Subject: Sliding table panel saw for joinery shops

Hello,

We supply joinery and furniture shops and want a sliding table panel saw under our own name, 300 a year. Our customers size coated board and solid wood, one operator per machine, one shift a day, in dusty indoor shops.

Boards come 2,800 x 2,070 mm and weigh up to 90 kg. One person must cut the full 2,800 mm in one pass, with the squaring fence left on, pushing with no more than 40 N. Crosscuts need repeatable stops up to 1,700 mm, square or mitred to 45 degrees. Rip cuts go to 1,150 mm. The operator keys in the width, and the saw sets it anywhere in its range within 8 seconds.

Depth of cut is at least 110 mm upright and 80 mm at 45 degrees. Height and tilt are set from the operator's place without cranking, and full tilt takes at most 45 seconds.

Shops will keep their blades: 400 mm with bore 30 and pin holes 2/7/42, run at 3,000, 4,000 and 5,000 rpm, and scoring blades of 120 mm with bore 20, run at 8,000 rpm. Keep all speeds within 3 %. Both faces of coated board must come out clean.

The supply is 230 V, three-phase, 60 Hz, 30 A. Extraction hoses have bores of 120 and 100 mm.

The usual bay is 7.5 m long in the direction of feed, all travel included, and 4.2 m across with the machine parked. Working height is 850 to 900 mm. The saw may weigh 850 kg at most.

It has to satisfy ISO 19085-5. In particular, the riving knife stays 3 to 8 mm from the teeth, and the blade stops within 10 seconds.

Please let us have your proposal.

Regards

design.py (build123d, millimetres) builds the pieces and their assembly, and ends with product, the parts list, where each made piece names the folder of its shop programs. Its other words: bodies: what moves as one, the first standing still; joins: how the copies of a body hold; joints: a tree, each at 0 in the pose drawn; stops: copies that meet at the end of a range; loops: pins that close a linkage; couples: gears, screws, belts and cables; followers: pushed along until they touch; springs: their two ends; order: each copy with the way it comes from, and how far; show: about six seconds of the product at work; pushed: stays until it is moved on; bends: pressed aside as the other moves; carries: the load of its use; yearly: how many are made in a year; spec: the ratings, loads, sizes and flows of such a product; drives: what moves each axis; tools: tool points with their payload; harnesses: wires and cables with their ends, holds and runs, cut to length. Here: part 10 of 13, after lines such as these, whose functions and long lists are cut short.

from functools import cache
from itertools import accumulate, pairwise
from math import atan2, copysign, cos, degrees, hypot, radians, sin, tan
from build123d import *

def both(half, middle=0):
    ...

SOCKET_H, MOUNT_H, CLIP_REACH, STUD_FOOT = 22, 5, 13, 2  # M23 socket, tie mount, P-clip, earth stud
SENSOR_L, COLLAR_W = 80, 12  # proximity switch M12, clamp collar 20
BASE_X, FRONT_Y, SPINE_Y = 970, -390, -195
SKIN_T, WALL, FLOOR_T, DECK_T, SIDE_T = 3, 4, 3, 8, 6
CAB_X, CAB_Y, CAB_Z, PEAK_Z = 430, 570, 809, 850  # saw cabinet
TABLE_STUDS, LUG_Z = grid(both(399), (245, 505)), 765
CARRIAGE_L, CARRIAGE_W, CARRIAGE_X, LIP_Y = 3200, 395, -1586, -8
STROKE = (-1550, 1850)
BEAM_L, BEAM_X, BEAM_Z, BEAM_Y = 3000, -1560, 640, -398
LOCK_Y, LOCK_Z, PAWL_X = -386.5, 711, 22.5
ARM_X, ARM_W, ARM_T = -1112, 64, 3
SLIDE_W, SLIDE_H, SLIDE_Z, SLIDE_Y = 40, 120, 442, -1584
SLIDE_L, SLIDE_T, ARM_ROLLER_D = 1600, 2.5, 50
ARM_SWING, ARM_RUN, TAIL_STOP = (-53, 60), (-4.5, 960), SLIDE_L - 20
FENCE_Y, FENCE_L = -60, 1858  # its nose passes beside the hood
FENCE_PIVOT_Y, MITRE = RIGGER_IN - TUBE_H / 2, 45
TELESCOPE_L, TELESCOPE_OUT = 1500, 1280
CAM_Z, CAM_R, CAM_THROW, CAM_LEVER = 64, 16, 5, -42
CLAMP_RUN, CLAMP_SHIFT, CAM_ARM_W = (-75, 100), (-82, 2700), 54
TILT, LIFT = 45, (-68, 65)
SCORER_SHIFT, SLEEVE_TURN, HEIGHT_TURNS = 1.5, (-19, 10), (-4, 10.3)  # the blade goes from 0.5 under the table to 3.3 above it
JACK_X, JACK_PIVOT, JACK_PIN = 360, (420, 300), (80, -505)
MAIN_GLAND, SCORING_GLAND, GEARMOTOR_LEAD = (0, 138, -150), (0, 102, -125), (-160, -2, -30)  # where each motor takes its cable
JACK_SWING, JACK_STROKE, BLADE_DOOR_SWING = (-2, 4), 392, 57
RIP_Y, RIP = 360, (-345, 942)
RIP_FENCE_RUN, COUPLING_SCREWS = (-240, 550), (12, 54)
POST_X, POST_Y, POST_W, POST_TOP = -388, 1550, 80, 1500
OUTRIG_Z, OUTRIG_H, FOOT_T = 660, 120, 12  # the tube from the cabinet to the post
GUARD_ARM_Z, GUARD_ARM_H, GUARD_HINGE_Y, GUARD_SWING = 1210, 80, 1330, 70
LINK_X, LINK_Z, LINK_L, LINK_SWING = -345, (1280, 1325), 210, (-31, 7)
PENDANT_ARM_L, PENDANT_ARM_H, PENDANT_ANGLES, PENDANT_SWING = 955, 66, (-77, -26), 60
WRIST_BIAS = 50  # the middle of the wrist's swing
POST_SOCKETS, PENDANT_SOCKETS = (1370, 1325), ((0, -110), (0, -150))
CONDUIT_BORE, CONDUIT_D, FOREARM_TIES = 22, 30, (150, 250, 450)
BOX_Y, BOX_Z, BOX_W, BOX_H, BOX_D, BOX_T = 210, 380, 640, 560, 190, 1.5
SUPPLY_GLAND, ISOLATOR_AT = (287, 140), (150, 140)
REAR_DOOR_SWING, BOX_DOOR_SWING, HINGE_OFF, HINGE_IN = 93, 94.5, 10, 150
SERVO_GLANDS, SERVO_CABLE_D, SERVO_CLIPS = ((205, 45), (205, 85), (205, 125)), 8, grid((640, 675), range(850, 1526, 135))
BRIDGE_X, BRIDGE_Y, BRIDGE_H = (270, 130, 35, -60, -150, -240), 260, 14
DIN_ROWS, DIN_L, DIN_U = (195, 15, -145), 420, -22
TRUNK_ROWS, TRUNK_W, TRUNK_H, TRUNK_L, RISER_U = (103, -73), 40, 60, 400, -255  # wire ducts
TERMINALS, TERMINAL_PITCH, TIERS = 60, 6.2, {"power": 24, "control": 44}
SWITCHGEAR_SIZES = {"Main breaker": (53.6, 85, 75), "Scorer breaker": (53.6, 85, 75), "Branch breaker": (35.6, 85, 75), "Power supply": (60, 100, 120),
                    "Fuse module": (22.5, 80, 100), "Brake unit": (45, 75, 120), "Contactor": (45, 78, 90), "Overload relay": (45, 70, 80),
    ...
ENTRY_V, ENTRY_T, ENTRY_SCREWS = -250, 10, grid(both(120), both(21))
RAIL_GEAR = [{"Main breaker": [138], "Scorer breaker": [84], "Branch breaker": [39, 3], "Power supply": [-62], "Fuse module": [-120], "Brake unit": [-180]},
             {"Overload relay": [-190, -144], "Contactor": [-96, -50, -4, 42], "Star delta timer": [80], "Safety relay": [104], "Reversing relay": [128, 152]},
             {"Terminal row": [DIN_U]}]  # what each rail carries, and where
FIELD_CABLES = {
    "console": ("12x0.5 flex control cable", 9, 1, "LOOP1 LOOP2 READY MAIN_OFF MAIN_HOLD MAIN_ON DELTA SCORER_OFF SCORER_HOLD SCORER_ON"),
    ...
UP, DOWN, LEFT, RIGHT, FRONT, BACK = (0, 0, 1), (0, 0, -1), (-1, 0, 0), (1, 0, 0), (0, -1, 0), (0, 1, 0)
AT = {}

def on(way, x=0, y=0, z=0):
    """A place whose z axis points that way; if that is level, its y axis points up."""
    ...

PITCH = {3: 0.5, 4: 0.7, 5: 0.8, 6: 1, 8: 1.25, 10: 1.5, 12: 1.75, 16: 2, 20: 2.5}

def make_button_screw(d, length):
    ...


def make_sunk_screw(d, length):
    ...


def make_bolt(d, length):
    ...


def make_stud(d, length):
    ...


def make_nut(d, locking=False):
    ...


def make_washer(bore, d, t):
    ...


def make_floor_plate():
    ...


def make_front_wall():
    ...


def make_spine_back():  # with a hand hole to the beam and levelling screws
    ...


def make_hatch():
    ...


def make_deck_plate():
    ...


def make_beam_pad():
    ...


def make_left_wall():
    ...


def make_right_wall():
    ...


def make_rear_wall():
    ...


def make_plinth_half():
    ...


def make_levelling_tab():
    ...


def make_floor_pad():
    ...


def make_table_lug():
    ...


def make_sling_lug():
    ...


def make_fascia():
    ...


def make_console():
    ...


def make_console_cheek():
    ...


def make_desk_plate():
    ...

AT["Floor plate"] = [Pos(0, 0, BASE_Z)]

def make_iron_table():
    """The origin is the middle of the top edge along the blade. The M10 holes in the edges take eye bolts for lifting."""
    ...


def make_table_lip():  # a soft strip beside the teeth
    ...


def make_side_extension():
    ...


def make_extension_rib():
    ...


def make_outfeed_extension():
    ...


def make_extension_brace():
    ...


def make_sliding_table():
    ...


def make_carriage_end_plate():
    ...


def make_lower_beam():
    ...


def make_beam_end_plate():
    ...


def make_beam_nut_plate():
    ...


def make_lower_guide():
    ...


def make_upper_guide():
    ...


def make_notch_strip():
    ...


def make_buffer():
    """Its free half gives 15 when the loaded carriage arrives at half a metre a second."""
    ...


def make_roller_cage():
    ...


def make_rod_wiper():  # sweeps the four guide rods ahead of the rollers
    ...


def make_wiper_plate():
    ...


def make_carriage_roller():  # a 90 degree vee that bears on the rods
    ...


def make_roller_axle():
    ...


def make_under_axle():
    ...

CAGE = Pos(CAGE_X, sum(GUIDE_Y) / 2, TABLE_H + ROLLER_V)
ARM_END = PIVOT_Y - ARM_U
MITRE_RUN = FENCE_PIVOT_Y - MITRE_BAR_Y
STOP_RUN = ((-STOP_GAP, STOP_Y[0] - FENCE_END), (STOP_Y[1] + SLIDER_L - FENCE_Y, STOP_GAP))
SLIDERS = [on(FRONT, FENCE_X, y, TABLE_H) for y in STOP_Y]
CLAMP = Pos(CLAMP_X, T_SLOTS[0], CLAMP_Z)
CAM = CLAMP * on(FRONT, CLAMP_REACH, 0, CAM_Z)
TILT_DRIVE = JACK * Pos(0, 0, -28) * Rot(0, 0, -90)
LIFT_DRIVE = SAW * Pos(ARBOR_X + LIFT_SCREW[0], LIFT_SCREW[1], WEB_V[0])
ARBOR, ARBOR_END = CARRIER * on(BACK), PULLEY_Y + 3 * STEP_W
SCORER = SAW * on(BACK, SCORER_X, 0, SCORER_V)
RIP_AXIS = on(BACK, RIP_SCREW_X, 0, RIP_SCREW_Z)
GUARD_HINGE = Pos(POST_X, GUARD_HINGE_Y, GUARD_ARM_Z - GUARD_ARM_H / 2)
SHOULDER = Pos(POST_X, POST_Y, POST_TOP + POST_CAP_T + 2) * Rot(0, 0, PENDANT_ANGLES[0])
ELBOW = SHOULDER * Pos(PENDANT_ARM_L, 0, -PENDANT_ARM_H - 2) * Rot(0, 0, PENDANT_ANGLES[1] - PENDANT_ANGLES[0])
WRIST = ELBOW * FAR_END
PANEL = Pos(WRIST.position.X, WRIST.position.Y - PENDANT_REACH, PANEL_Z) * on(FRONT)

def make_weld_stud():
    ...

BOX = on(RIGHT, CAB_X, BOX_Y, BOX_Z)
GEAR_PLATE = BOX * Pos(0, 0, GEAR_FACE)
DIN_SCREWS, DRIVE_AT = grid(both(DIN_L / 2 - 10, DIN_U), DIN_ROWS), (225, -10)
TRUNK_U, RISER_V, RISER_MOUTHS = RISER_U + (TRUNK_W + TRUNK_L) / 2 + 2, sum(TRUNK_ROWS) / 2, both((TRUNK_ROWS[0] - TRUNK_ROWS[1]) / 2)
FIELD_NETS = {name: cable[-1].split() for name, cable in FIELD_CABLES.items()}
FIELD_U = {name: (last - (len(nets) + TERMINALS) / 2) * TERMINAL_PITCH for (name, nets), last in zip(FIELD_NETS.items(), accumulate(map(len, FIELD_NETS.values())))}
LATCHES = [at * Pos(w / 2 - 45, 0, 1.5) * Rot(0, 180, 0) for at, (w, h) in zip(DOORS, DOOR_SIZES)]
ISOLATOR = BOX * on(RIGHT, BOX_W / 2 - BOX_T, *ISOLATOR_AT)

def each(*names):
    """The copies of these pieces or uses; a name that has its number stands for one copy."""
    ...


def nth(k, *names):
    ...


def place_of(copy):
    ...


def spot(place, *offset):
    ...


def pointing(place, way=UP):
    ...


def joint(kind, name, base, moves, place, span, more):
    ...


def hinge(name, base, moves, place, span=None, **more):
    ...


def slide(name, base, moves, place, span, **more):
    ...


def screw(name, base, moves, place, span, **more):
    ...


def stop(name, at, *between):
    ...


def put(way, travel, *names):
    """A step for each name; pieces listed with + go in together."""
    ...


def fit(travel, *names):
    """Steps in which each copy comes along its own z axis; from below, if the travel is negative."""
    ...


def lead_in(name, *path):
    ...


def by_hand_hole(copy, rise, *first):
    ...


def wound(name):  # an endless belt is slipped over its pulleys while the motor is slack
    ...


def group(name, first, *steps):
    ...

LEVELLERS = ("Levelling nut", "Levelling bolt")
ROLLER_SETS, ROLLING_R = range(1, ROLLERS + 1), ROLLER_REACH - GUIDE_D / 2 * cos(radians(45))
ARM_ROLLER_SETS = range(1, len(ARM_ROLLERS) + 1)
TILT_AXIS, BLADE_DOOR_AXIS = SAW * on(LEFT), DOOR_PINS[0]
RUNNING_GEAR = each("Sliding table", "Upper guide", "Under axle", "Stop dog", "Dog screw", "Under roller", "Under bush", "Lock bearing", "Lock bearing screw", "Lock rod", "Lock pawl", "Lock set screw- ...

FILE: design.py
JOINTS = [
    # carriage, outrigger and what they carry
    slide("carriage", "frame", "carriage", AT["Upper guide"][0], STROKE),
    slide("cage", "frame", "cage", CAGE * on(RIGHT), [s / 2 for s in STROKE]),
    *[hinge(f"roller {k}", "cage", f"roller {k}", AT["Roller axle"][k - 1]) for k in ROLLER_SETS],
    hinge("carriage lock", "carriage", "carriage lock", on(LEFT, PAWL_X, LOCK_Y, LOCK_Z), (0, 90), holds_by=each("Lock washer", "Carriage end plate-2")),
    hinge("swing arm", "frame", "swing arm", AT["Arm hub"][0], ARM_SWING),
    slide("arm slide", "swing arm", "arm slide", on(FRONT, ARM_X, ARM_END, SLIDE_Z), ARM_RUN),
    hinge("loading roller", "carriage", "loading roller", AT["Loading axle"][0]),
    hinge("mitre", "carriage", "crosscut fence", AT["Fence pivot stud"][0], (0, MITRE), holds_by=each("Fence pivot knob", "Inner cross tube")),
    slide("mitre clamp", "carriage", "mitre clamp", AT["Mitre pin"][0] * on(RIGHT), (0, MITRE_RUN), holds_by=each("Mitre knob", "Mitre bar")),
    slide("telescope", "crosscut fence", "telescope", AT["Telescope cap"][0], (0, TELESCOPE_OUT), comes_out=True, holds_by=each("Telescope knob", "Fence telescope")),
    *[slide(f"stop {k}", "crosscut fence", f"stop {k}", SLIDERS[k - 1], STOP_RUN[k - 1], after={"clamp post": 200}, holds_by=[f"Stop knob-{k}", "Crosscut fence-1"]) for k in (1, 2)],
    *[hinge(f"flap {k}", f"stop {k}", f"flap {k}", AT["Stop flap"][k - 1], span, holds_by=nth(k, "Flap washer", "Stop flap")) for k, span in ((1, (0, 90)), (2, (-90, 0)))],
    slide("clamp post", "carriage", "clamp post", AT["T nut"][0] * on(RIGHT), CLAMP_SHIFT, comes_out=True, holds_by=each("T nut", "Sliding table")),
    slide("clamp height", "clamp post", "clamp arm", CLAMP, CLAMP_RUN, comes_out=True, holds_by=each("Clamp arm lever", "Clamp post")),  # it also swivels
    hinge("clamp", "clamp arm", "clamp cam", CAM),  # it locks itself within 30 degrees of dead centre; the spring holds it open
    slide("clamp plunger", "clamp arm", "clamp plunger", AT["Clamp plunger"][0], (0, 2 * CAM_THROW)),
    # saw unit
    hinge("tilt", "frame", "cradle", TILT_AXIS, (0, TILT)),
    hinge("tilt jack", "frame", "tilt jack", on(RIGHT, JACK_X, *JACK_PIVOT), JACK_SWING),
    slide("tilt nut", "tilt jack", "tilt nut", AT["Tilt nut"][0], (0, JACK_STROKE)),
    hinge("tilt screw", "tilt jack", "tilt screw", TILT_DRIVE),
    slide("lift", "cradle", "lift carrier", AT["Lift nut"][0], LIFT),
    hinge("lift screw", "cradle", "lift screw", LIFT_DRIVE),
    hinge("arbor", "lift carrier", "arbor", ARBOR),
    hinge("main rotor", "lift carrier", "main rotor", AT["Motor pulley"][0]),
    joint("turn-slide", "sleeve", "cradle", "scorer sleeve", AT["Scorer sleeve"][0], {"slide": both(SCORER_SHIFT), "turn": SLEEVE_TURN},
          {"holds_by": each("Scorer set screw", "Scorer sleeve")}),
    screw("scorer shift", "cradle", "scorer eccentric", AT["Scorer eccentric"][0], both(90), pitch=1),
    screw("scorer height", "cradle", "scorer height screw", AT["Scorer height screw"][0], [360 * turns for turns in HEIGHT_TURNS], pitch=PITCH[8]),
    hinge("scorer", "scorer sleeve", "scorer", SCORER * on(DOWN)),
    hinge("scoring rotor", "cradle", "scoring rotor", AT["Scoring motor"][0]),
    hinge("blade door", "cradle", "blade door", BLADE_DOOR_AXIS, (0, BLADE_DOOR_SWING), after={"carriage": STROKE[1], "door catch": 90},
          holds_by=each("Blade door magnet-1", "Blade door")),
    hinge("door catch", "cradle", "door catch", AT["Door catch"][0], holds_by=each("Catch washer", "Door catch")),
    # rip fence
    slide("rip", "frame", "rip carrier", AT["Ball nut"][0], RIP),  # the control keeps it further off a tilted blade
    hinge("rip screw", "frame", "rip screw", RIP_AXIS),
    slide("rip fence", "rip carrier", "rip fence", AT["T bar"][0], RIP_FENCE_RUN, comes_out=True,
          holds_by=each("T bar", "Rip fence")),  # lever, draw pin and T bar move by tenths to clamp it
    # guard and pendant
    hinge("guard arm", "frame", "guard arm", GUARD_HINGE, (-GUARD_SWING, 0), holds_by=each("Lower fork", "Guard knuckle")),
    hinge("hood", "guard arm", "lower link", AT["Guard link"][0], LINK_SWING, holds_by=["Link washer-1", "Guard plate-1"]),
    hinge("upper link", "guard arm", "upper link", AT["Guard link"][1], LINK_SWING),
    hinge("hood hanger", "lower link", "hood", AT["Guard link"][0] * on(DOWN, LINK_L), LINK_SWING),
    hinge("shoulder", "frame", "upper arm", SHOULDER, both(PENDANT_SWING), after={"elbow": PENDANT_SWING}, holds_by=each("Shoulder washer-2", "Upper knuckle-1")),
    hinge("elbow", "upper arm", "forearm", ELBOW, both(PENDANT_SWING), holds_by=each("Elbow washer-2", "Upper knuckle-2")),
    hinge("wrist", "forearm", "pendant", WRIST, both(PENDANT_SWING, WRIST_BIAS), holds_by=each("Wrist washer-2", "Upper knuckle-3")),
    # doors
    hinge("rear door", "frame", "rear door", AT["Hinge pin"][0], (0, REAR_DOOR_SWING), lifts_off=True, after={"rear latch": 90}),
    hinge("rear latch", "rear door", "rear latch", LATCHES[0], (0, 90), holds_by=nth(1, "Latch housing", "Latch cam")),
    hinge("box door", "frame", "box door", AT["Hinge pin"][2] * on(DOWN), (0, BOX_DOOR_SWING), lifts_off=True, after={"box latch": 90}),
    hinge("box latch", "box door", "box latch", LATCHES[1], (0, 90), holds_by=nth(2, "Latch housing", "Latch cam")),
    hinge("isolator", "frame", "isolator handle", ISOLATOR, (0, 90), holds_by=each("Isolator", "Isolator handle")),
]

STOPS = [
    stop("carriage", STROKE[1], "Stop dog-1", "Buffer-1"),  # the stroke ends where the buffers begin to give
    stop("carriage", STROKE[0], "Stop dog-2", "Buffer-2"),
    stop("arm slide", ARM_RUN[0], "Slide stop-1", "Arm cover-1"),
    stop("arm slide", ARM_RUN[1], "Tail buffer-1", "Arm stop bar-1"),
]


# --- Order of assembly

FRAME_ORDER = [
    {"put": each("Floor plate")},
    *put(DOWN, 100, *each("Plinth half")),
    *put(UP, 750, "Levelling tab", "Jack lug", "Left wall", "Right wall", "Tie bridge"),
    *put(FRONT, 250, "Front wall", "Fascia", "Console cheek"),
    *put(BACK, 100, "Rear wall"),
    *put(UP, 750, "Spine back", "Deck plate", "Beam pad", "Overarm backing", "Table lug"),
    *put(LEFT, 100, "Pivot lug"),
    *put(BACK, 100, "Sling lug"),
    *lead_in("Entry strip", (0, 0, 300), (-200, 0, 0), (0, 0, 450)),
    *fit(30, "Earth stud-5", "Earth nut-5", "Grommet", "Spine mount", "Wall mount", "Lift mount", "Entry strip screw", "Door switch", "Door switch screw"),
    *fit(30, "Slot curtain", "Curtain retainer", "Curtain screw", "Cable bush"),
    *[step for copy in nth(1, *LEVELLERS) + nth(2, *LEVELLERS) for step in by_hand_hole(copy, 150)],
    *put(UP, 800, *nth(3, *LEVELLERS), *nth(4, *LEVELLERS)),
    *put(DOWN, 20, "Floor pad"),
    *group("console", "Console", fit(30, "Console stud", "Desk plate", "Console stop plate", "Console start", "Console stop", "Console emergency stop"), fit(15, "Console contact")),
    *put(FRONT, 120, "@console"),
    *[step for copy in each("Console washer", "Console nut") for step in by_hand_hole(copy, 300 - place_of(copy).position.Z, (0, 20, 0))],
]

SAW_ORDER = [
    *group("tilt jack", "Tilt screw", put(pointing(TILT_DRIVE, RIGHT), 20, "Tilt key"), fit(-80, "Tilt gearmotor + Tilt gearmotor hub"),
           fit(20, "Tilt end washer", "Tilt end screw"), fit(850, "Jack block", "Tilt gearmotor screw", "Tilt collar-1", "Tilt nut", "Tilt collar-2"),
           fit(20, "Tilt nipple")),
    *lead_in("@tilt jack", (0, 0, 60), (-200, 0, 0), (0, 1100, 0)),
    *fit(60, "Jack pin"),
    *group("arbor", "Arbor", put(FRONT, 40, "Fixed flange", "Drive pin")),
    *group("lift carrier", "Lift carrier", fit(-30, "Circlip"), put(FRONT, 40, "Arbor outer ring-1 + Arbor inner ring-1"), put(FRONT, 230, "@arbor"),
           put(BACK, 200, "Arbor spacer", "Arbor outer ring-2 + Arbor inner ring-2"), put(pointing(ARBOR, RIGHT), 30, "Arbor key"),
           fit(80, "Motor pivot", "Quadrant post"), fit(-60, "Lift nut"), fit(20, "Lift nut set screw", "Lift nipple")),
    *group("main motor", "Motor base", put(RIGHT, 60, "Motor hinge tube"), put(FRONT, 60, "Tension quadrant"), put(LEFT, 60, "Main motor + Main motor shaft"),
           fit(22, "Motor bolt", "Main motor gland"), put(FRONT, 80, "Motor pulley"), fit(60, "Motor pulley set screw")),
    *group("scorer sleeve", "Scorer sleeve", put(FRONT, 30, "Scorer outer ring-1 + Scorer inner ring-1"),
           put(BACK, 130, "Scorer spacer", "Scorer outer ring-2 + Scorer inner ring-2"), fit(30, "Sleeve pin")),
    *group("scoring motor", "Scoring mount", put(BACK, 60, "Scoring motor + Scoring motor shaft"), put(FRONT, 150, "Scoring motor screw", "Scoring motor pulley"),
           fit(80, "Scoring pulley set screw", "Scoring motor gland")),
    *group("chip duct", "Chip duct", lead_in("Duct lid", (5, -5, 0), (90, 0, 0)), fit(30, "Duct collar")),
    *group("chip cover", "Blade door", put(FRONT, 20, "Blade door socket"), put(BACK, 20, "Chip cover"), fit(-30, "Blade door pin"),
           fit(20, "Catch washer", "Door catch", "Catch screw", "Catch nut")),
    *group("saw unit", "Cradle", fit(40, "Trunnion shoe", "Shoe screw", "Lift rail", "Lift rail screw"), put(UP, 400, "Lift block"),
           put(BACK, 250, "@lift carrier"), fit(30, "Lift block screw"), fit(80, "Arbor pulley", "Arbor end washer", "Arbor end bolt"),
           lead_in("Lift collar-1", (0, 0, 10), (0, 100, 0)), fit(-260, "Lift screw"), fit(40, "Lift collar-2"), fit(90, "Door sensor", "Door sensor nut"),
           put(RIGHT, 20, "Lift key"), fit(-80, "Lift gearmotor + Lift gearmotor hub"),
           fit(25, "Lift end washer", "Lift end screw", "Lift gearmotor screw"), put(BACK, 200, "@chip duct"), fit(20, "Duct screw"),
           put(BACK, 400, "@main motor", "Motor collar", "Tension lever"), wound("V belt"),
           put(BACK, 200, "@scorer sleeve"), put(FRONT, 200, "Scorer arbor"), put(pointing(SCORER, RIGHT), 20, "Scorer key"),
           fit(50, "Scorer pulley", "Scorer end washer", "Scorer end screw", "Scorer eccentric", "Scorer set screw", "Scorer height screw"),
           put(BACK, 200, "@scoring motor"), fit(30, "Scoring mount screw"), wound("Flat belt"),
           put(FRONT, 60, "Scoring blade", "Scorer flange", "Scorer bolt", "Main blade", "Blade flange", "Arbor nut", "Riving knife", "Knife clamp", "Knife bolt",
               "Blade door magnet", "@chip cover", "Chip cover screw"), fit(-40, "Trunnion")),
    *put(UP, 600, "@saw unit"),
    *put(pointing(AT["Trunnion shim"][0], BACK), 250, "Trunnion shim"),
    *fit(60, "Trunnion bolt", "Trunnion nipple", "Tilt nut pin", "Dust port"),
    *lead_in("Dust port screw-1", (0, 110, 0), (0, 0, 500)),
    *lead_in("Dust port screw-2", (0, -230, 0), (0, 0, 500)),
]

TABLE_ORDER = [
    *group("iron table", "Iron table", fit(20, "Table lip", "Lip screw"), fit(-100, "Table stud", "Table jack nut")),
    *put(UP, 250, "@iron table"),
    *[step for copy, (x, y) in zip(each("Table lock nut"), TABLE_STUDS) for step in lead_in(copy, (0, 0, -75), (0, 530 - y, 0), (-x / 2, 0, 0), (0, 200, 0))],
    *group("side extension", "Side extension", put(DOWN, 80, "Extension rib", "Extension brace-1")),
    *put(BACK, 100, "@side extension"),
    *group("outfeed extension", "Outfeed extension", put(DOWN, 80, "Extension brace-2")),
    *put(LEFT, 100, "@outfeed extension"),
    *fit(80, "Side extension bolt", "Brace bolt"),
    *lead_in("Brace nut-1", (0, -20, 0), (-200, 0, 0), (0, 200, 0)),
    *lead_in("Brace nut-2", (20, 0, 0), (0, 270, 0), (0, 0, -170), (200, 0, 0), (0, 200, 0)),
    *lead_in("Outfeed bolt", (-150, 0, 0), (0, 0, -40), (0, 400, 0)),
]

CARRIAGE_ORDER = [
    *[step for k in ARM_ROLLER_SETS for step in group(f"arm roller {k}", f"Arm roller-{k}", fit(50, f"Roller sleeve-{k}"),
                                                     *[fit(20, *nth(n, "Arm roller bearing", "Roller spacer")) for n in (2 * k - 1, 2 * k)])],
    *group("arm slide", "Arm slide", put(UP, 150, "Prop bush", "Slide stop"), fit(30, "Slide plug")),
    *group("arm cover", "Arm cover", fit(20, "Arm wiper")),
    *group("swing arm", "Arm cheek-1", put(RIGHT, 100, "Arm stop bar", "Arm top", "Arm bottom", "Arm tie", "Arm cheek-2", "Arm spacer", "Arm hub", "Arm hook"),
           put(FRONT, 550, "Roller brush"), fit(20, "Brush screw"),
           *[lead_in(f"@arm roller {k}", (0, 0, -85), (0, 1200, 0)) for k in (1, 2)], put(BACK, 1200, *[f"@arm roller {k}" for k in (3, 4, 5)]),
           fit(90, "Arm roller bolt", "Arm roller nut"), put(FRONT, SLIDE_L, "@arm cover", "Arm cover screw", "@arm slide"),
           fit(40, "Tail buffer", "Tail screw"), lead_in("Tail nut", (0, 0, -20), (0, 50, 0)), fit(500, "Pivot sleeve", "Pivot outer ring + Pivot inner ring", "Pivot spacer")),
    *put(LEFT, 150, "@swing arm"),
    *fit(600, "Pivot shaft"),
    *fit(40, "Pivot nut"),
    *group("beam", "Lower beam", put(RIGHT, BEAM_L + 50, "Beam nut plate", "Lower guide"), fit(30, *each("Notch strip"), "Strip screw", "Buffer-1", "Buffer screw-1 + Buffer screw-2")),
    *put(UP, 350, "@beam"),
    *[step for copy in each("Beam bolt") for step in by_hand_hole(copy, -250)],
    *group("cage", "Roller cage", fit(22, "Rod wiper", "Wiper plate", "Wiper screw", "Wiper nut"), put(BACK, 200, "Roller axle"), fit(-40, "Carriage roller")),
    *put(UP, 200, "@cage"),
    *[step for k, axle in enumerate(each("Under axle"), 1) for step in group(f"under roller {k}", axle, fit(-30, *nth(k, "Under roller", "Under bush")))],
    *group("carriage", "Sliding table", put(RIGHT, CARRIAGE_L + 50, "Upper guide"),
           *[put(pointing(at), 30, f"@under roller {k}") for k, at in enumerate(AT["Under roller"], 1)], fit(30, "Stop dog", "Dog screw"),
           put(BACK, 30, "Lock bearing", "Lock bearing screw"), put(RIGHT, 1700, "Lock rod"), put(LEFT, 30, "Lock pawl"), fit(30, "Lock set screw-1")),
    *put(LEFT, CARRIAGE_L + 50, "@carriage"),
    *put(LEFT, 500, "Buffer-2"),
    *[step | {"aside": dict.fromkeys(RUNNING_GEAR, (600, 0, 0))} for step in fit(30, "Buffer screw-3 + Buffer screw-4")],
    *lead_in("Beam end plate-1", (-60, 0, 0)),
    *lead_in("Beam end plate-2", (220, 0, 0)),
    *fit(220, "Beam end screw"),
]

OUTRIGGER_ORDER = [
    *group("loading roller", "Loading roller", fit(30, "Roller end"), fit(600, "Loading axle")),
    *group("outrigger", "Side tube-1", put(RIGHT, 60, "Inner cross tube", "Outer cross tube", "Diagonal", "Side tube-2"), put(UP, 100, "Fence rest", "Short bar"),
           put(BACK, 60, "Rigger hook"), put(FRONT, 60, "Knob boss", "Roller bracket"), put(DOWN, 260, "Support face", "Support side", "Support foot"),
           put(UP, 80, "Mitre bar", "@loading roller"),
           put(LEFT, 200, "Mitre slider"), fit(70, "Mitre pin", "Mitre knob", "Mitre bar screw", "Mitre bar strap", "Mitre bar nut", "Mitre bar end screw"),
           lead_in("Mitre bar end nut", (0, 0, 12), (80, 0, 0)), fit(60, "Loading axle screw", "Side tube plug", "Fence rest plug", "Side hole plug", "Short bar plug", "Mitre bar plug")),
    *put(LEFT, 900, "@outrigger"),
    *fit(130, "Rigger knob"),
    *put(FRONT, 60, "Prop nut"),
    *put(DOWN, 220, "Prop"),
    *put(LEFT, 450, "T nut"),
    *fit(30, "Clamp foot"),
    *put(RIGHT, 160, "Push block"),
    *fit(50, "Push handle", "Push handle plug", "Push knob"),
    *group("end handle", "Carriage end plate-2", put(RIGHT, 30, "End handle"), fit(30, "End handle screw")),
    *put(LEFT, 60, "Carriage end plate-1"),
    *put(RIGHT, 60, "@end handle", "Lock washer", "Lock lever"),
    *fit(45, "Carriage end screw", "Lock set screw-2", "Skirt plug"),
    *[step for k in (1, 2) for step in group(f"stop {k}", f"Stop slider-{k}", put(FRONT, 40, *nth(k, "Flap pin", "Stop flap", "Flap washer", "Flap screw")))],
    *group("telescope", "Fence telescope", fit(30, "Telescope cap")),
    *group("crosscut fence", "Crosscut fence", put(FRONT, FENCE_L, "Pivot slot nut", "@stop 2", "@stop 1", "@telescope"), fit(-40, "Fence pivot stud"),
           fit(60, "Fence nose", "Stop knob", "Telescope knob")),
    *put(UP, 150, "@crosscut fence"),
    *fit(40, "Fence pivot knob", "Clamp post"),
    *group("clamp", "Clamp arm", fit(180, "Clamp spring", "Clamp plunger"), fit(-30, "Clamp pad"), put(UP, 60, "Clamp cam"),
           fit(60, "Cam shaft", "Cam set screw", "Cam lever", "Ball knob")),
    *put(UP, 250, "@clamp"),
    *fit(32, "Clamp arm lever"),
]

RIP_ORDER = [
    *put(RIGHT, 100, "Rip beam"),
    *fit(30, "Rip beam bolt"),
    *fit(20, "Rip beam nut", "Cable clip", "Cable clip screw", "Beam mount"),
    *put(UP, 150, "Rip rail", "Rip rail screw", "Rip sensor"),
    *fit(35, "Rip sensor nut"),
    *put(BACK, 1300, "Rip block"),
    *group("rip drive", "Ball screw + Ball nut", put(FRONT, 650, "Rip carrier", "Screw buffer-1", "Floating support"), fit(30, "Ball nut screw", "Ball nut nipple"),
           put(BACK, 100, "Screw buffer-2", "Fixed support", "Coupling")),
    *put(UP, 150, "@rip drive", "Support screw", "Rip block screw"),
    *put(BACK, 80, "Servo plate", "Servo plate screw", "Servo + Servo shaft"),
    *fit(40, "Coupling screw"),
    *fit(12, "Rip end plate"),
    *put(UP, 60, "Rail cover"),
    *put(RIGHT, 120, "Screw cover"),
    *fit(20, "Servo screw", "Rip end screw", "Rip cover screw"),
    *put(UP, 100, "Fence head", "Fence head screw"),
    *put(FRONT, 30, "T bar"),
    *fit(80, "T bar screw", "Draw pin"),
    *put(RIGHT, 1050, "Rip fence"),
    *fit(100, "Rip fence lever", "Rip stop screw"),
]

OVERARM_ORDER = [
    *group("guard collar", "Guard collar", put(FRONT, 60, "Guard stub", "Lower fork", "Upper fork")),
    *group("overarm", "Overarm post", put(FRONT, 60, "Overarm tube", "Overarm foot", "Post pad"), put(UP, 400, "Post cap", "Shoulder pin", "@guard collar"), fit(30, "Collar bolt")),
    *put(BACK, 100, "@overarm"),
    *fit(40, "Overarm bolt"),
    *lead_in("Post pad bolt", (0, -40, 0), (0, 0, -50), (-200, 0, 0)),
    *group("hood front", "Hood front", put(BACK, 60, "Hood window-2"), put(FRONT, 20, "Hood skid-2")),
    *group("hood", "Hood back", put(FRONT, 60, "Hood window-1", "Hood spacer"), put(BACK, 20, "Hood skid-1", "Hood hanger"), put(FRONT, 60, "@hood front"),
           fit(60, "Hood screw", "Hanger screw", "Hood port", "Hood port screw", "Hood grip"),
           *[lead_in(nut, [15 * v for v in pointing(place_of(nut))], (100, 0, 0), (0, 0, -250)) for nut in each("Hood port nut")]),
    *group("link cover", "Link cover", put(BACK, 140, "Cover post")),
    *group("guard", "Guard plate", put(BACK, 60, "Guard arm", "Guard knuckle"),
           put(FRONT, 60, "Link stop pin", "Spring anchor", "Link washer-1 + Link washer-5", "Guard link", "Spring pin", "Link washer-3 + Link washer-7", "@hood",
               "Link washer-4 + Link washer-8", "Guard spring"),
           put(BACK, 30, "Link washer-2 + Link washer-6"), fit(30, "Link disc spring", "Link screw"), lead_in("@link cover", (0, -40, 0), (0, 0, 20), (0, -150, 0)), fit(30, "Cover post screw")),
    *put(FRONT, 100, "@guard"),
    *fit(120, "Guard lever"),
    *fit(-30, "Guard stop pin"),
    *fit(30, "Post socket"),
    *group("upper arm", "Upper arm tube", put(UP, 80, "Upper knuckle-1 + Upper knuckle-2")),
    *group("forearm", "Forearm tube", put(UP, 80, "Forearm knuckle", "Upper knuckle-3", "Elbow pin"), fit(20, "Forearm mount")),
    *put(UP, 180, "Shoulder washer-1", "@upper arm", "Shoulder washer-2", "Shoulder screw"),
    *put(DOWN, 100, "Elbow washer-1", "@forearm"),
    *put(UP, 180, "Elbow washer-2", "Elbow screw"),
    *group("pendant back", "Pendant back", put(BACK, 30, "Pendant lug"), fit(30, "Wrist pin", "Wrist washer-1", "Pendant socket", "Socket nut")),
    *put(DOWN, 40, "@pendant back"),
    *put(UP, 110, "Wrist washer-2", "Wrist screw"),
    *fit(30, "Wrist nut"),
    *group("control board", "Control board", fit(20, *each("LED digit"), "Key switch")),
    *group("grab bar", "Grab bar", put(RIGHT, 30, "Grab bracket-1"), put(LEFT, 30, "Grab bracket-2")),
    *group("pendant", "Pendant case", put(BACK, 140, "Pendant post", "Earth stud-7", "Earth nut-7", "Pendant mount"),
           put(FRONT, 80, "Board standoff", "Pendant panel", "Fence panel", "Pendant lamp", "Fence lamp", "Fence button", "Selector", "Pendant start", "Pendant stop",
               "Pendant stop plate", "Pendant emergency stop", "@grab bar"),
           put(BACK, 140, "@control board", "Board screw", "Pendant contact", "Selector block", "Lamp block", "Grab screw"),
           put(RIGHT, 30, "Copy board"), fit(15, "Copy board screw", "Copy board nut", "Paper clip")),
    *put(FRONT, 100, "@pendant"),
    *fit(30, "Pendant screw"),
]

ELECTRIC_ORDER = [
    *group("switch box", "Switch box", fit(30, *each("Earth stud")[:3], *each("Earth nut")[:3]), put(RIGHT, 30, "Box frame", "Door seal"),
           fit(30, "Supply mount", "Supply gland", "Supply gland nut", "Servo gland"), lead_in("Servo gland nut", (0, -80, 0), (0, 0, -40), (200, 0, 0))),
    *group("gear plate", "Mounting plate", fit(80, "DIN rail", "DIN rail screw", "Upper duct", "Lower duct", "Riser duct", "Wire duct screw",
                                               *[name for gear in RAIL_GEAR for name in gear], "Servo drive", "Servo drive screw")),
    *put(RIGHT, 300, "@switch box", "Plate spacer"),
    *lead_in("@gear plate", (5, 0, 0), (0, 0, -20), (300, 0, 0)),
    *put(RIGHT, 300, "Box bolt"),
    *lead_in("Isolator", (0, -60, 0), (200, 0, 0)),
    *fit(40, "Isolator bezel", "Isolator handle"),
    *fit(200, "Wire duct cover", "Riser duct cover"),
    *[step for k, door, *more in ((1, "Rear door", *nth(6, "Earth stud", "Earth nut"), "Switch magnet", "Switch magnet screw", "Switch magnet nut"),
                                  (2, "Box door", *nth(4, "Earth stud", "Earth nut")))
      for step in group(door.lower(), door, put(UP, 200, f"Hinge socket-{2 * k - 1} + Hinge socket-{2 * k}"), fit(30, *more),
                        fit(-40, f"Latch housing-{k} + Latch cam-{k}"), fit(30, f"Latch bezel-{k}"))],
    *lead_in("@rear door", (-30, 0, 0), (0, 100, 0)),
    *lead_in("@box door", (0, -30, 0), (100, 0, 0)),
    *put(DOWN, 40, "Hinge pin"),
    *fit(30, "Hinge screw"),
    *lead_in("Hatch-1", (0, 100, 0), (-40, 0, 0), (0, 300, 0)),
    *lead_in("Hatch-2", (0, 70, 0), (600, 0, 0)),
    *fit(30, "Hatch screw"),
]


# --- Wiring

# The nets at the upper and the lower terminals of each device, from left to right.
BREAKER_FEEDS = {"Main breaker-1": "L1 L2 L3", "Scorer breaker-1": "L1 L2 L3", "Branch breaker-1": "L2 L3", "Branch breaker-2": "L3 L1"}
POWER_CIRCUIT = {
    "Main breaker-1": ("", "MAIN_L1 MAIN_L2 MAIN_L3"),
    "Scorer breaker-1": ("", "SCORER_L1 SCORER_L2 SCORER_L3"),
    "Branch breaker-1": ("", "SERVO_L2 SERVO_L3"),
    "Branch breaker-2": ("", "SUPPLY_L3 SUPPLY_L1"),
    "Power supply-1": ("", "DC+ 0V PE SUPPLY_L3 SUPPLY_L1"),
    "Fuse module-1": ("", "DC+ 0V JACK+"),
    "Brake unit-1": ("", "MAIN_L1 MAIN_L2 U1 V1"),
    "Overload relay-1": ("LINE1 LINE2 LINE3", "U1 V1 W1"),
    "Overload relay-2": ("SCORER_1 SCORER_2 SCORER_3", "SCORER_U SCORER_V SCORER_W"),
    "Contactor-1": ("MAIN_L1 MAIN_L2 MAIN_L3", "LINE1 LINE2 LINE3"),  # line
    "Contactor-2": ("MAIN_L1 MAIN_L2 MAIN_L3", "W2 U2 V2"),  # delta
    "Contactor-3": ("", "W2 U2 V2"),  # star; its upper poles are bridged
    "Contactor-4": ("SCORER_L1 SCORER_L2 SCORER_L3", "SCORER_1 SCORER_2 SCORER_3"),
    "Reversing relay-1": ("JACK+ 0V", "LIFT+ LIFT-"),
    "Reversing relay-2": ("JACK+ 0V", "TILT+ TILT-"),
}
# The stop loop runs from the safety relay through both emergency stops and both door switches. SAFE then feeds the selectors and the servo's
# torque enable, and through the overload contacts and the brake's interlock the stop buttons. The scorer is fed only once the saw runs in delta.
CONTROL_CIRCUIT = {
    "Fuse module-1": ("", "+24V 0V"),
    "Brake unit-1": ("", "+24V 0V MAIN_ON STAR COOL READY"),
    "Overload relay-1": ("", "SAFE MAIN_COOL"),
    "Overload relay-2": ("", "MAIN_COOL COOL"),
    "Contactor-1": ("MAIN_ON 0V", "MAIN_HOLD MAIN_ON"),
    "Contactor-2": ("DELTA_COIL 0V STAR STAR_COIL", ""),
    "Contactor-3": ("STAR_COIL 0V DELTA DELTA_COIL", ""),
    "Contactor-4": ("SCORER_ON 0V", "SCORER_HOLD SCORER_ON"),
    "Star delta timer-1": ("MAIN_ON 0V STAR DELTA", ""),
    "Safety relay-1": ("+24V 0V", "LOOP1 LOOP5 SAFE"),
    "Reversing relay-1": ("", "RAISE LOWER"),
    "Reversing relay-2": ("", "TILT_OVER TILT_BACK"),
}
POWER_WIRES = {"MAIN": ("6 mm2 black", 19), "SCORER": ("1.5 mm2 black", 3), "SERVO": ("1.5 mm2 black", 4), "SUPPLY": ("1.5 mm2 black", 1.5), "PE": ("2.5 mm2 green-yellow", 0),
               **dict.fromkeys(("DC+", "0V", "JACK+", "LIFT", "TILT"), ("1.5 mm2 blue", 8)), "": ("2.5 mm2 black", 11)}
CONTROL_WIRES = {"": ("0.5 mm2 blue", 0.5)}
PHASES, EARTH_WIRE, FERRULE = ("L1", "L2", "L3"), "6 mm2 green-yellow flex", 5


def cable(start, end, kind, d, amps, nets):
    return {"kind": kind, "d": d, "from": start, "to": end,
            "cores": [[net, str(pin), str(pin), *(("green-yellow", 0) if net == "PE" else ("black", amps))] for pin, net in enumerate(nets.split(), 1)]}


def cable_end(copy, by, at, out, **more):
    """An end on a copy; at and out are in that piece's coordinates."""
    return {"on": copy, "by": by, "at": spot(place_of(copy), *at), "out": pointing(place_of(copy), out), "row": pointing(place_of(copy), RIGHT)} | more


def hold(how, copy, at, along):
    return {how: copy, "at": spot(place_of(copy), *at), "along": pointing(place_of(copy), along)}


def tied(holds, *names):
    """The stretch of a run that goes straight from each of these holds to the next, with a little slack."""
    names = names or list(holds)
    return [names[0], *(item for a, b in pairwise(names) for item in (round((Vector(holds[b]["at"]) - Vector(holds[a]["at"])).length + 1), b))]


def pendant_harness(k, name, plug, lengths):
    """A cable in corrugated conduit from the post, behind the upper arm, round the elbow and along the forearm."""
    side, under = -20 - CONDUIT_D / 2, -30 - MOUNT_H - CONDUIT_D / 2
    upper, fore = ((side, 16), (side, -16))[k], ((side, -14), (0, under))[k]
    return {
        "name": f"Pendant {name}",
        "ends": {end: cable_end(*nth(k + 1, f"{end.title()} socket"), plug, (0, 0, SOCKET_H), UP) for end in ("post", "pendant")},
        "holds": {"t1": hold("tie", "Upper arm tube-1", (*upper, 220), UP), "t2": hold("tie", "Upper arm tube-1", (*upper, 480), UP),
                  "t3": hold("tie", "Upper arm tube-1", (*upper, 740), UP),
                  **{f"t{n + 3}": hold("tie", "Forearm tube-1", (*fore, w), UP) | ({"tie": f"Tie mount-{n}"} if k else {}) for n, w in enumerate(FOREARM_TIES, 1)}},
        "runs": [{"via": ["post", lengths[0], spot(SHOULDER, -240 - 35 * k, -70 - 35 * k, -70), spot(SHOULDER, -60, -90, 49 - 32 * k), "t1", 262, "t2", 262, "t3",
                          lengths[1], spot(ELBOW, -65, -35, 20 - 32 * k), spot(ELBOW, -25, -80 + 35 * k, -80 - 10 * k), "t4", 101, "t5", 208, spot(AT["Forearm tube"][0], fore[0], fore[1] - 25, 350), "t6",
                          lengths[2], spot(ELBOW, 680, side + 50 * k, -30 - 40 * k), spot(ELBOW, 860, 85, -55 - 40 * k), "pendant"],
                  "cover": f"conduit {CONDUIT_BORE}"}],
        "cables": [cable("post", "pendant", *FIELD_CABLES[name])],
    }


def servo_harness(k, name, plug, kind, nets, amps):
    """A cable from the servo drive, through its gland and under the rip beam."""
    count = len(SERVO_CLIPS) // 2
    clips = {f"c{n}": hold("by", f"Cable clip-{count * k + n}", (CLIP_REACH, 0, SERVO_CABLE_D / 2 + 1), FRONT) for n in range(1, count + 1)}
    return {
        "name": name,
        "ends": {"drive": cable_end("Servo drive-1", plug[0], (0, 78, SERVO_GLANDS[k][1] - 10), BACK, fitted_in_place=True),
                 "servo": cable_end("Servo-1", plug[1], (0, -60, -72 - 36 * k), FRONT)},
        "holds": {"gland": hold("by", f"Servo gland-{k + 1}", (0, 0, 7), UP)} | clips,
        "runs": [["drive", (185, 170)[k], "gland", 420, *tied(clips), (300, 325)[k], "servo"]],
        "cables": [cable("drive", "servo", kind, SERVO_CABLE_D, amps, nets)],
    }


def bent(start, end, *points):
    """A run that is bent by hand through points; its length is theirs, less what the corners cut off."""
    legs = [Vector(b) - Vector(a) for a, b in pairwise(points)]
    length = sum(leg.length for leg in legs) - sum(3.5 * (a.get_angle(b) / 90) ** 3 for a, b in pairwise(legs))
    return {"via": [start, round(length, 1), *points[1:-1], end], "dressed": True}


def on_plate(*points):
    return [spot(GEAR_PLATE, *p) for p in points]


def terminals(name, side):
    """A field cable's terminals, from above (1) or below (-1)."""
    return cable_end("Terminal row-1", "ferrule", (FIELD_U[name], side * SWITCHGEAR_SIZES["Terminal row"][1] / 2, TIERS["power"]), (0, side, 0), pitch=TERMINAL_PITCH)


def chained(pins, sizes):
    """Wires that take each net from one of its terminals to the next; pins holds the nets of each end, in the order of the ends along the trunk."""
    last, wires = {}, []
    for end, nets in pins.items():
        for pin, net in enumerate(nets, 1):
            if net in last:
                wires.append([net, last[net], f"{end}.{pin}", *next(size for start, size in sizes.items() if net.startswith(start))])
            last[net] = f"{end}.{pin}"
    return wires


def box_harness(tier, circuit, fields, sizes, plug, drive_nets):
    """A trunk along the upper duct, down the riser and along the lower duct to the servo drive, with a branch to each row of terminals."""
    w, rows = TIERS[tier], ([], [])
    for copy, sides in circuit.items():
        width, height, _ = SWITCHGEAR_SIZES[copy.rsplit("-", 1)[0]]
        for side, label, nets in zip((1, -1), ("above", "below"), map(str.split, sides)):
            if nets:
                end = cable_end(copy, "ferrule", (0, side * height / 2, w), (0, side, 0), pitch=round(min(width / len(nets), 12), 1))
                rows[end["at"][2] < BOX_Z + RISER_V].append((f"{copy} {label}", end, nets))
    rows[1].extend((name, terminals(name, 1), FIELD_NETS[name]) for name in fields)
    ends, pins, holds, runs, trunk = {}, {}, {}, [], None
    for duct, row, v, onward in zip(each("Upper duct", "Lower duct"), rows, TRUNK_ROWS, (-1, 1)):
        for name, end, nets in sorted(row, key=lambda item: onward * item[1]["at"][1]):
            ends[name], pins[name] = end, nets
            u, *_ = tip = tuple((GEAR_PLATE.inverse() * Pos(Vector(end["at"]) + Vector(end["out"]) * FERRULE)).position)
            branch = name, [tip, (u, v, w)]
            if trunk and (trunk[0] in ends or trunk[1][-1][1] != v or abs(u - 25 - trunk[1][-1][0]) > (12 if onward < 0 else 30)):
                fork, round_riser = f"fork {len(holds) + 1}", [(RISER_U, level, w) for level in TRUNK_ROWS if trunk[1][-1][1] != v]
                holds[fork] = {"at": spot(GEAR_PLATE, u - 25, v, w), "along": pointing(GEAR_PLATE, (onward, 0, 0))}
                runs.append(bent(trunk[0], fork, *on_plate(*trunk[1], *round_riser, (u - 25, v, w))) | {"in": "Riser duct-1" if round_riser else duct})
                trunk = fork, [(u - 25, v, w)]
            if trunk:
                runs.append(bent(name, trunk[0], *on_plate(*branch[1], *trunk[1])))
            trunk = trunk or branch
    ends["drive"], pins["drive"] = cable_end("Servo drive-1", plug, (0, -78, w), FRONT), drive_nets.split()
    u, v = DRIVE_AT
    runs.append(bent(trunk[0], "drive", *on_plate(*trunk[1], (u - 42, TRUNK_ROWS[1], w), (u - 42, v - 125, w), (u, v - 125, w), (u, v - 88, w))))
    return {"name": f"Box {tier}", "after": {"power": "Servo drive-1", "control": "Servo drive screw-2"}[tier], "ends": ends, "holds": holds, "runs": runs, "wires": chained(pins, sizes)}


def breaker_links():
    """Loops above the breakers that take the phases from each to the next."""
    w, edge, top = TIERS["power"], SWITCHGEAR_SIZES["Main breaker"][1] / 2, DIN_ROWS[0] + 74
    ends = {copy: cable_end(copy, "ferrule", (0, edge, w), BACK, pitch=18) for copy in BREAKER_FEEDS}
    places = sum(RAIL_GEAR[0].values(), [])
    risers = {copy: on_plate((u, DIN_ROWS[0] + edge + FERRULE, w), (u, top, w)) for copy, u in zip(ends, places)}
    forks = {f"fork {k}": {"at": spot(GEAR_PLATE, places[k] + 22, top, w), "along": FRONT} for k in (1, 2)}
    runs = [bent(copy, fork, *risers[copy], forks[fork]["at"]) for copy, fork in zip(ends, ("fork 1", *forks, "fork 2"))]
    return {"name": "Breaker links", "after": "Servo drive-1", "ends": ends, "holds": forks, "runs": [*runs, bent(*forks, *[fork["at"] for fork in forks.values()])],
            "wires": chained({copy: nets.split() for copy, nets in BREAKER_FEEDS.items()}, {"": ("6 mm2 black", 8.5)})}


def earth_ring(k, out):
    return {"on": f"Earth stud-{k}", "by": "ring M6", "at": spot(AT["Earth stud"][k - 1]), "out": out, "row": pointing(AT["Earth stud"][k - 1])}


def earth_lead(name, first, second, *via):
    return {"name": name, "ends": {"a": first, "b": second}, "runs": [["a", *via, "b"]], "wires": [["PE", "a.1", "b.1", EARTH_WIRE]]}


def field_harness(name, fields, ends, holds, runs, **more):
    """Cables from the terminal row through the entry strip; each goes on from its "entry" to the end that has its name."""
    entries = {f"{field} entry": hold("by", "Entry strip-1", (-FIELD_U[field], 0, ENTRY_T / 2), UP) for field in fields}
    return {"name": name, "ends": {f"{field} terminals": terminals(field, -1) for field in fields} | ends, "holds": entries | holds,
            "runs": [[f"{field} terminals", 105.5, f"{field} entry"] for field in fields] + runs,
            "cables": [cable(f"{field} terminals", field, *FIELD_CABLES[field]) for field in fields], "after": "Isolator handle-1"} | more


def bridges(use, *radii):
    return {f"b{k}": hold("tie", copy, (0, 0, BRIDGE_H + r), LEFT) for k, (copy, r) in enumerate(zip(each(use), radii), 1)}


def mounts(use, r):
    return {f"t{k}": hold("tie", copy, (0, 0, MOUNT_H + r), BACK) for k, copy in enumerate(each(use), 1)}


def sensor_end(copy):
    return cable_end(copy, "lead", (0, 0, SENSOR_L), UP)


def supply_spot(v, u=0):
    return spot(BOX, SUPPLY_GLAND[0] + u, v, SUPPLY_GLAND[1])


SUPPLY_HARNESS = {
    "name": "Supply",
    "after": "Isolator handle-1",
    "ends": {"mains": {"by": "open", "at": supply_spot(-370, 220), "out": FRONT}, "jacket": {"by": "strip", "at": supply_spot(-60, 20), "along": UP},
             "isolator": cable_end("Isolator-1", "ferrule", (-28, 0, -30), LEFT, pitch=12, row=RIGHT), "earth": earth_ring(1, DOWN)},
    "holds": {"gland": hold("by", "Supply gland-1", (0, 0, 7), DOWN)} | mounts("Supply mount", 6.7),
    "runs": [["mains", 270, "gland", 147, "t1", 85, "jacket"], ["jacket", 180, "isolator"], ["jacket", 200, "earth"]],
    "cables": [cable("mains", "jacket", "4x6 flex cable", 13.4, 26.2, "L1 L2 L3 PE")],
    "wires": [*[[net, f"jacket.{k}", f"isolator.{k}", "6 mm2 black", 26.2] for k, net in enumerate(PHASES, 1)], ["PE", "jacket.4", "earth.1", EARTH_WIRE]],
}
FEED_HARNESS = {
    "name": "Feed",
    "after": "Isolator handle-1",
    "ends": {"isolator": cable_end("Isolator-1", "ferrule", (28, 0, -30), RIGHT, pitch=12, row=RIGHT),
             "breaker": cable_end("Main breaker-1", "ferrule", (0, SWITCHGEAR_SIZES["Main breaker"][1] / 2, TIERS["control"]), BACK, pitch=18)},
    "runs": [{"via": ["isolator", 285, supply_spot(235), supply_spot(235, -85), spot(BOX, 200, 265, 60), spot(BOX, 138, 265, 58), "breaker"], "dressed": True}],
    "wires": [[net, f"isolator.{k}", f"breaker.{k}", "6 mm2 black", 26.2] for k, net in enumerate(PHASES, 1)],
}
EARTH_LEADS = [
    earth_lead("Rail earth", earth_ring(2, DOWN), cable_end("Terminal row-1", "ferrule", ((TERMINALS - 1) * TERMINAL_PITCH / 2, -25, TIERS["power"]), FRONT), 215),
    earth_lead("Box door earth", earth_ring(3, UP), earth_ring(4, DOWN), 260),
    earth_lead("Rear door earth", earth_ring(5, DOWN), earth_ring(6, UP), 235, (-280, 540, 370)),
]
SAW_TIES = bridges("Motor bridge", 11.5, 10.5, 9, 9, 4.5, 4.5) | mounts("Wall mount", 2.1)
SAW_TIES |= {"lift turn": bridges("Lift bridge", 3.1)["b1"], "lift loop": mounts("Lift mount", 3.1)["t1"]}  # the loop rolls along the wall as the unit tilts
SAW_HARNESS = field_harness(
    "Saw motors", ("lift", "main", "scorer", "tilt", "encoder", "cover"),
    {"main": cable_end("Main motor-1", "ferrule", (*MAIN_GLAND[:2], -60), DOWN, pitch=8), "scorer": cable_end("Scoring motor-1", "ferrule", (*SCORING_GLAND[:2], -55), DOWN, pitch=8),
     "tilt": cable_end("Tilt gearmotor-1", "lead", (-160, -30, -2), UP), "lift": cable_end("Lift gearmotor-1", "lead", GEARMOTOR_LEAD, BACK),
     "encoder": cable_end("Tilt gearmotor-1", "lead", (-140, -30, -2), UP), "cover": sensor_end(*each("Door sensor"))},
    SAW_TIES | {f"{end} gland": hold("by", f"{motor} motor gland-1", (0, 0, 7), DOWN) for end, motor in (("main", "Main"), ("scorer", "Scoring"))},
    [["lift entry", 160, "b1"], ["main entry", 156, "b1"], ["scorer entry", 165, "b1"], ["tilt entry", 175, "b1"], ["encoder entry", 180, "b1"], ["cover entry", 190, "b1"],
     ["b1", 490, (200, 310, 200), (280, 410, 410), "encoder"],
     ["b6", 295, (-330, 280, 130), (-405, 375, 160), *tied(SAW_TIES, "t6", "t5", "t4", "t3", "t2"), 145, "t1", 450, (-350, 230, 700), "cover"],
     [*tied(SAW_TIES, "b1", "b2", "b3", "b4", "b5", "b6"), 215, (-310, 210, 135), "lift turn", 240, (-370, -25, 135), "lift loop",
      620, (-390, 270, 270), "lift"],
     ["b1", 510, (200, 300, 200), (280, 400, 420), "tilt"],
     ["b2", 1035, (40, 380, 130), (200, 520, 400), (255, 480, 680), "scorer gland", 73, "scorer"],
     ["b4", 1100, (-220, 380, 130), (-320, 510, 380), "main gland", 93, "main"]])
DOOR_HARNESS = field_harness("Door interlock", ("door",), {"door": cable_end("Door switch-1", "lead", (0, -76, 6.5), FRONT)}, bridges("Door bridge", 2.8),
                             [["door entry", 250, "b1", 160, "door"]])
POST_HARNESS = field_harness(
    "Post", ("control", "signals"),
    {name: cable_end(*nth(k, "Post socket"), "solder", (0, 0, -10), DOWN, pitch=1) for k, name in enumerate(("control", "signals"), 1)},
    bridges("Pendant bridge", *[8.5] * 6) | {"post": {"at": (POST_X, POST_Y - 22, POST_SOCKETS[1] - 110), "along": UP}},
    [["control entry", 160, "b1"], ["signals entry", 170, "b1", 270, "b2", 270, "b3", 250, "b4", 250, "b5", 270, "b6"],
     {"via": ["b6", 1715, (POST_X, CAB_Y, OUTRIG_Z), (POST_X, POST_Y - 80, OUTRIG_Z), "post"], "cover": "braid"},
     ["post", 190, "control"], ["post", 140, "signals"]], after=each("Overarm bolt")[0])
LIMIT_TIES = mounts("Beam mount", 1.9)
LIMIT_HARNESS = {
    "name": "Rip limits",
    "ends": {"drive": cable_end("Servo drive-1", "ferrule", (0, 78, SERVO_GLANDS[2][1] - 10), BACK, pitch=3.8),
             **dict(zip(("near", "far"), map(sensor_end, each("Rip sensor"))))},
    "holds": {"gland": hold("by", "Servo gland-3", (0, 0, 7), UP), "fork": {"at": (555, 610, 645), "along": UP}} | LIMIT_TIES,
    "runs": [["drive", 205, "gland", 105, "fork"], ["fork", 165, *tied(LIMIT_TIES, "t3", "t2", "t1"), 225, "near"],
             ["fork", 165, *tied(LIMIT_TIES, *list(LIMIT_TIES)[3:]), 215, "far"]],
    "cables": [{"kind": "2x0.25 flex cable", "d": 3.8, "from": "drive", "to": end,
                "cores": [[f"{end.upper()}{pole}", str(2 * k + pin), str(pin), colour, 0.1] for pin, pole, colour in ((1, "+", "brown"), (2, "-", "blue"))]}
               for k, end in enumerate(("near", "far"))],
}

CONSOLE_NETS = ("MAIN_HOLD MAIN_ON", "READY MAIN_OFF", "SCORER_HOLD SCORER_ON", "DELTA SCORER_OFF", "LOOP1 LOOP2")

def console_harness():
    """The cable ends behind the front wall; its cores branch through the window to the contacts."""
    y, z, ties = FRONT_Y + 18, 545, mounts("Spine mount", 4.5)
    ends = {f"contact {k}": cable_end(copy, "ferrule", (0, 0, 40), UP, pitch=12) for k, copy in enumerate(each("Console contact"), 1)}
    jacket, tips = spot(AT["Spine mount"][-1], 0, 40, MOUNT_H + 4.5), [spot(at, 0, 0, 40 + FERRULE) for at in AT["Console contact"]]
    forks = {f"fork {k}": {"at": (x - 25, y, z), "along": RIGHT} for k, (x, *_) in enumerate(tips[:-1], 1)}
    runs = [["console entry", 225, "b1", 215, "grommet", 245, *tied(ties), 40, "console"], bent("console", "fork 1", jacket, (jacket[0], y, z), forks["fork 1"]["at"]),
            *[bent(a, b, forks[a]["at"], forks[b]["at"]) for a, b in pairwise(forks)],
            *[bent(end, fork, tip, spot(at, 0, 0, 70), (tip[0], y, z), forks[fork]["at"]) for end, fork, tip, at in zip(ends, [*forks, "fork 4"], tips, AT["Console contact"])]]
    return field_harness("Console", ("console",), ends | {"console": {"by": "strip", "at": jacket, "along": UP}},
                         bridges("Console bridge", 4.5) | {"grommet": hold("by", "Grommet-1", (0, 0, SIDE_T / 2), UP)} | ties | forks, runs,
                         wires=chained({"console": FIELD_NETS["console"]} | dict(zip(ends, map(str.split, CONSOLE_NETS))), CONTROL_WIRES))


# The devices of the pendant in the order in which its looms pass them. The second lamp shows that the safety relay is closed.
PENDANT_CIRCUITS = {
    "control": {"Selector block-2": "SAFE RAISE LOWER", "Lamp block-2": "SAFE 0V", "Selector block-3": "SAFE TILT_OVER TILT_BACK",
                "Pendant contact-3": "SCORER_HOLD SCORER_ON", "Pendant contact-5": "SCORER_OFF SCORER_HOLD", "Pendant contact-6": "LOOP2 LOOP3",
                "Pendant contact-4": "MAIN_OFF MAIN_HOLD", "Pendant contact-2": "MAIN_HOLD MAIN_ON",
                "board": "+24V 0V JOG_IN JOG_OUT GO MOVING ARRIVED", "Selector block-1": "+24V JOG_IN JOG_OUT", "Lamp block-3": "MOVING 0V",
                "Pendant contact-1": "+24V GO", "Lamp block-1": "ARRIVED 0V"},
    "signals": {"board": "TILT_A TILT_B ALARM HOME ENABLE COMMON STEP+ STEP- DIR+ DIR-"},
}
BOARD_PLUGS, PLUG_H = {"control": (-52, 17), "signals": (8, 17)}, 17  # pluggable terminals 3.81, on the back of the control board
LOOM_DEPTH = (68.5, 100)  # behind the panel


def pendant_loom(k, name):
    """Wires from a socket, through a service loop to a tie, and on from behind one device to the next."""
    pins = {use: nets.split() for use, nets in PENDANT_CIRCUITS[name].items()}
    ends = {use: {"board": "Control board-1", "ref": f"J{k + 1}"} if use == "board" else cable_end(*each(use), "ferrule", (0, 0, 40), UP, pitch=9) for use in pins}
    holds = {"tie": mounts("Pendant mount", (5.2, 3.2)[k])[f"t{k + 1}"]}
    runs, trunk, path = [["socket", 190, "tie"]], "tie", [holds["tie"]["at"], spot(Pos(holds["tie"]["at"]), -45, 0)]
    for count, use in enumerate(ends, 1):
        tip = spot(AT["Control board"][0], *BOARD_PLUGS[name], -PLUG_H) if use == "board" else spot(place_of(*each(use)), 0, 0, 40 + FERRULE)
        behind = [tip[0], spot(PANEL, 0, 0, -LOOM_DEPTH[k])[1], tip[2]]
        if count == len(ends):
            runs.append(bent(trunk, use, *path, behind, tip))
        else:
            holds[fork := f"fork {count}"] = {"at": behind, "along": pointing(Plane(behind, z_dir=Vector(behind) - Vector(path[-1])).location)}
            runs += [bent(trunk, fork, *path, behind), bent(fork, use, behind, tip)]
            trunk, path = fork, [behind]
    if "PE" in FIELD_NETS[name]:
        ends["earth"], pins["earth"] = earth_ring(7, LEFT), ["PE"]
        runs.append(["tie", 150, "earth"])
    ends["socket"] = cable_end(*nth(k + 1, "Pendant socket"), "solder", (0, 0, -10), DOWN, pitch=1)
    sizes = {"PE": ("0.5 mm2 green-yellow", 0), "": (("0.5 mm2 blue", 0.5), ("0.25 mm2 white", 0.1))[k]}
    return {"name": f"Panel {name}", "after": "Paper clip-1", "ends": ends, "holds": holds, "runs": runs, "wires": chained({"socket": FIELD_NETS[name]} | pins, sizes)}


if __name__ == "__main__":
    assembly = Compound(children=[
        *[at * make_floor_plate() for at in AT["Floor plate"]],  # Floor plate
        *[at * make_front_wall() for at in AT["Front wall"]],  # Front wall
        *[at * make_spine_back() for at in AT["Spine back"]],  # Spine back
        *[at * make_hatch() for at in AT["Hatch"]],  # Hatch
        *[at * make_deck_plate() for at in AT["Deck plate"]],  # Deck plate
        *[at * make_beam_pad() for at in AT["Beam pad"]],  # Beam pad
        *[at * make_left_wall() for at in AT["Left wall"]],  # Left wall
        *[at * make_right_wall() for at in AT["Right wall"]],  # Right wall
        *[at * make_rear_wall() for at in AT["Rear wall"]],  # Rear wall
        *[at * make_plinth_half() for at in AT["Plinth half"]],  # Plinth half
        *[at * make_levelling_tab() for at in AT["Levelling tab"]],  # Levelling tab
        *[at * make_bolt(16, 130) for at in AT["Levelling bolt"]],  # Levelling bolt
        *[at * make_floor_pad() for at in AT["Floor pad"]],  # Floor pad
        *[at * make_table_lug() for at in AT["Table lug"]],  # Table lug
        *[at * make_sling_lug() for at in AT["Sling lug"]],  # Sling lug
        *[at * make_fascia() for at in AT["Fascia"]],  # Fascia
        *[at * make_console() for at in AT["Console"]],  # Console
        *[at * make_console_cheek() for at in AT["Console cheek"]],  # Console cheek
        *[at * make_weld_stud() for at in AT["Console stud"]],  # Console stud
        *[at * make_washer(5.3, 10, 1) for at in AT["Console washer"]],  # Console washer
        *[at * make_desk_plate() for at in AT["Desk plate"]],  # Desk plate
        *[at * make_iron_table() for at in AT["Iron table"]],  # Iron table
        *[at * make_table_lip() for at in AT["Table lip"]],  # Table lip
        *[at * make_sunk_screw(5, 12) for at in AT["Lip screw"]],  # Lip screw
        *[at * make_stud(16, 100) for at in AT["Table stud"]],  # Table stud
        *[at * make_side_extension() for at in AT["Side extension"]],  # Side extension
        *[at * make_extension_rib() for at in AT["Extension rib"]],  # Extension rib
        *[at * make_outfeed_extension() for at in AT["Outfeed extension"]],  # Outfeed extension
        *[at * make_extension_brace() for at in AT["Extension brace"]],  # Extension brace
        *[at * make_lower_beam() for at in AT["Lower beam"]],  # Lower beam
        *[at * make_beam_nut_plate() for at in AT["Beam nut plate"]],  # Beam nut plate
        *[at * make_bolt(12, 40) for at in AT["Beam bolt"]],  # Beam bolt
        *[at * make_lower_guide() for at in AT["Lower guide"]],  # Lower guide
        *[at * make_beam_end_plate() for at in AT["Beam end plate"]],  # Beam end plate
        *[at * make_notch_strip() for at in AT["Notch strip"]],  # Notch strip
        *[at * make_button_screw(4, 10) for at in AT["Strip screw"]],  # Strip screw
        *[at * make_buffer() for at in AT["Buffer"]],  # Buffer
        *[at * make_roller_cage() for at in AT["Roller cage"]],  # Roller cage
        *[at * make_rod_wiper() for at in AT["Rod wiper"]],  # Rod wiper
        *[at * make_wiper_plate() for at in AT["Wiper plate"]],  # Wiper plate
        *[at * make_nut(5, True) for at in AT["Lock nut M5"]],  # Lock nut M5
        *[at * make_roller_axle() for at in AT["Roller axle"]],  # Roller axle
        *[at * make_carriage_roller() for at in AT["Carriage roller"]],  # Carriage roller
        *[at * make_sliding_table() for at in AT["Sliding table"]],  # Sliding table
        *[at * make_upper_guide() for at in AT["Upper guide"]],  # Upper guide
        *[at * make_carriage_end_plate() for at in AT["Carriage end plate"]],  # Carriage end plate
        *[at * make_under_axle() for at in AT["Under axle"]],  # Under axle
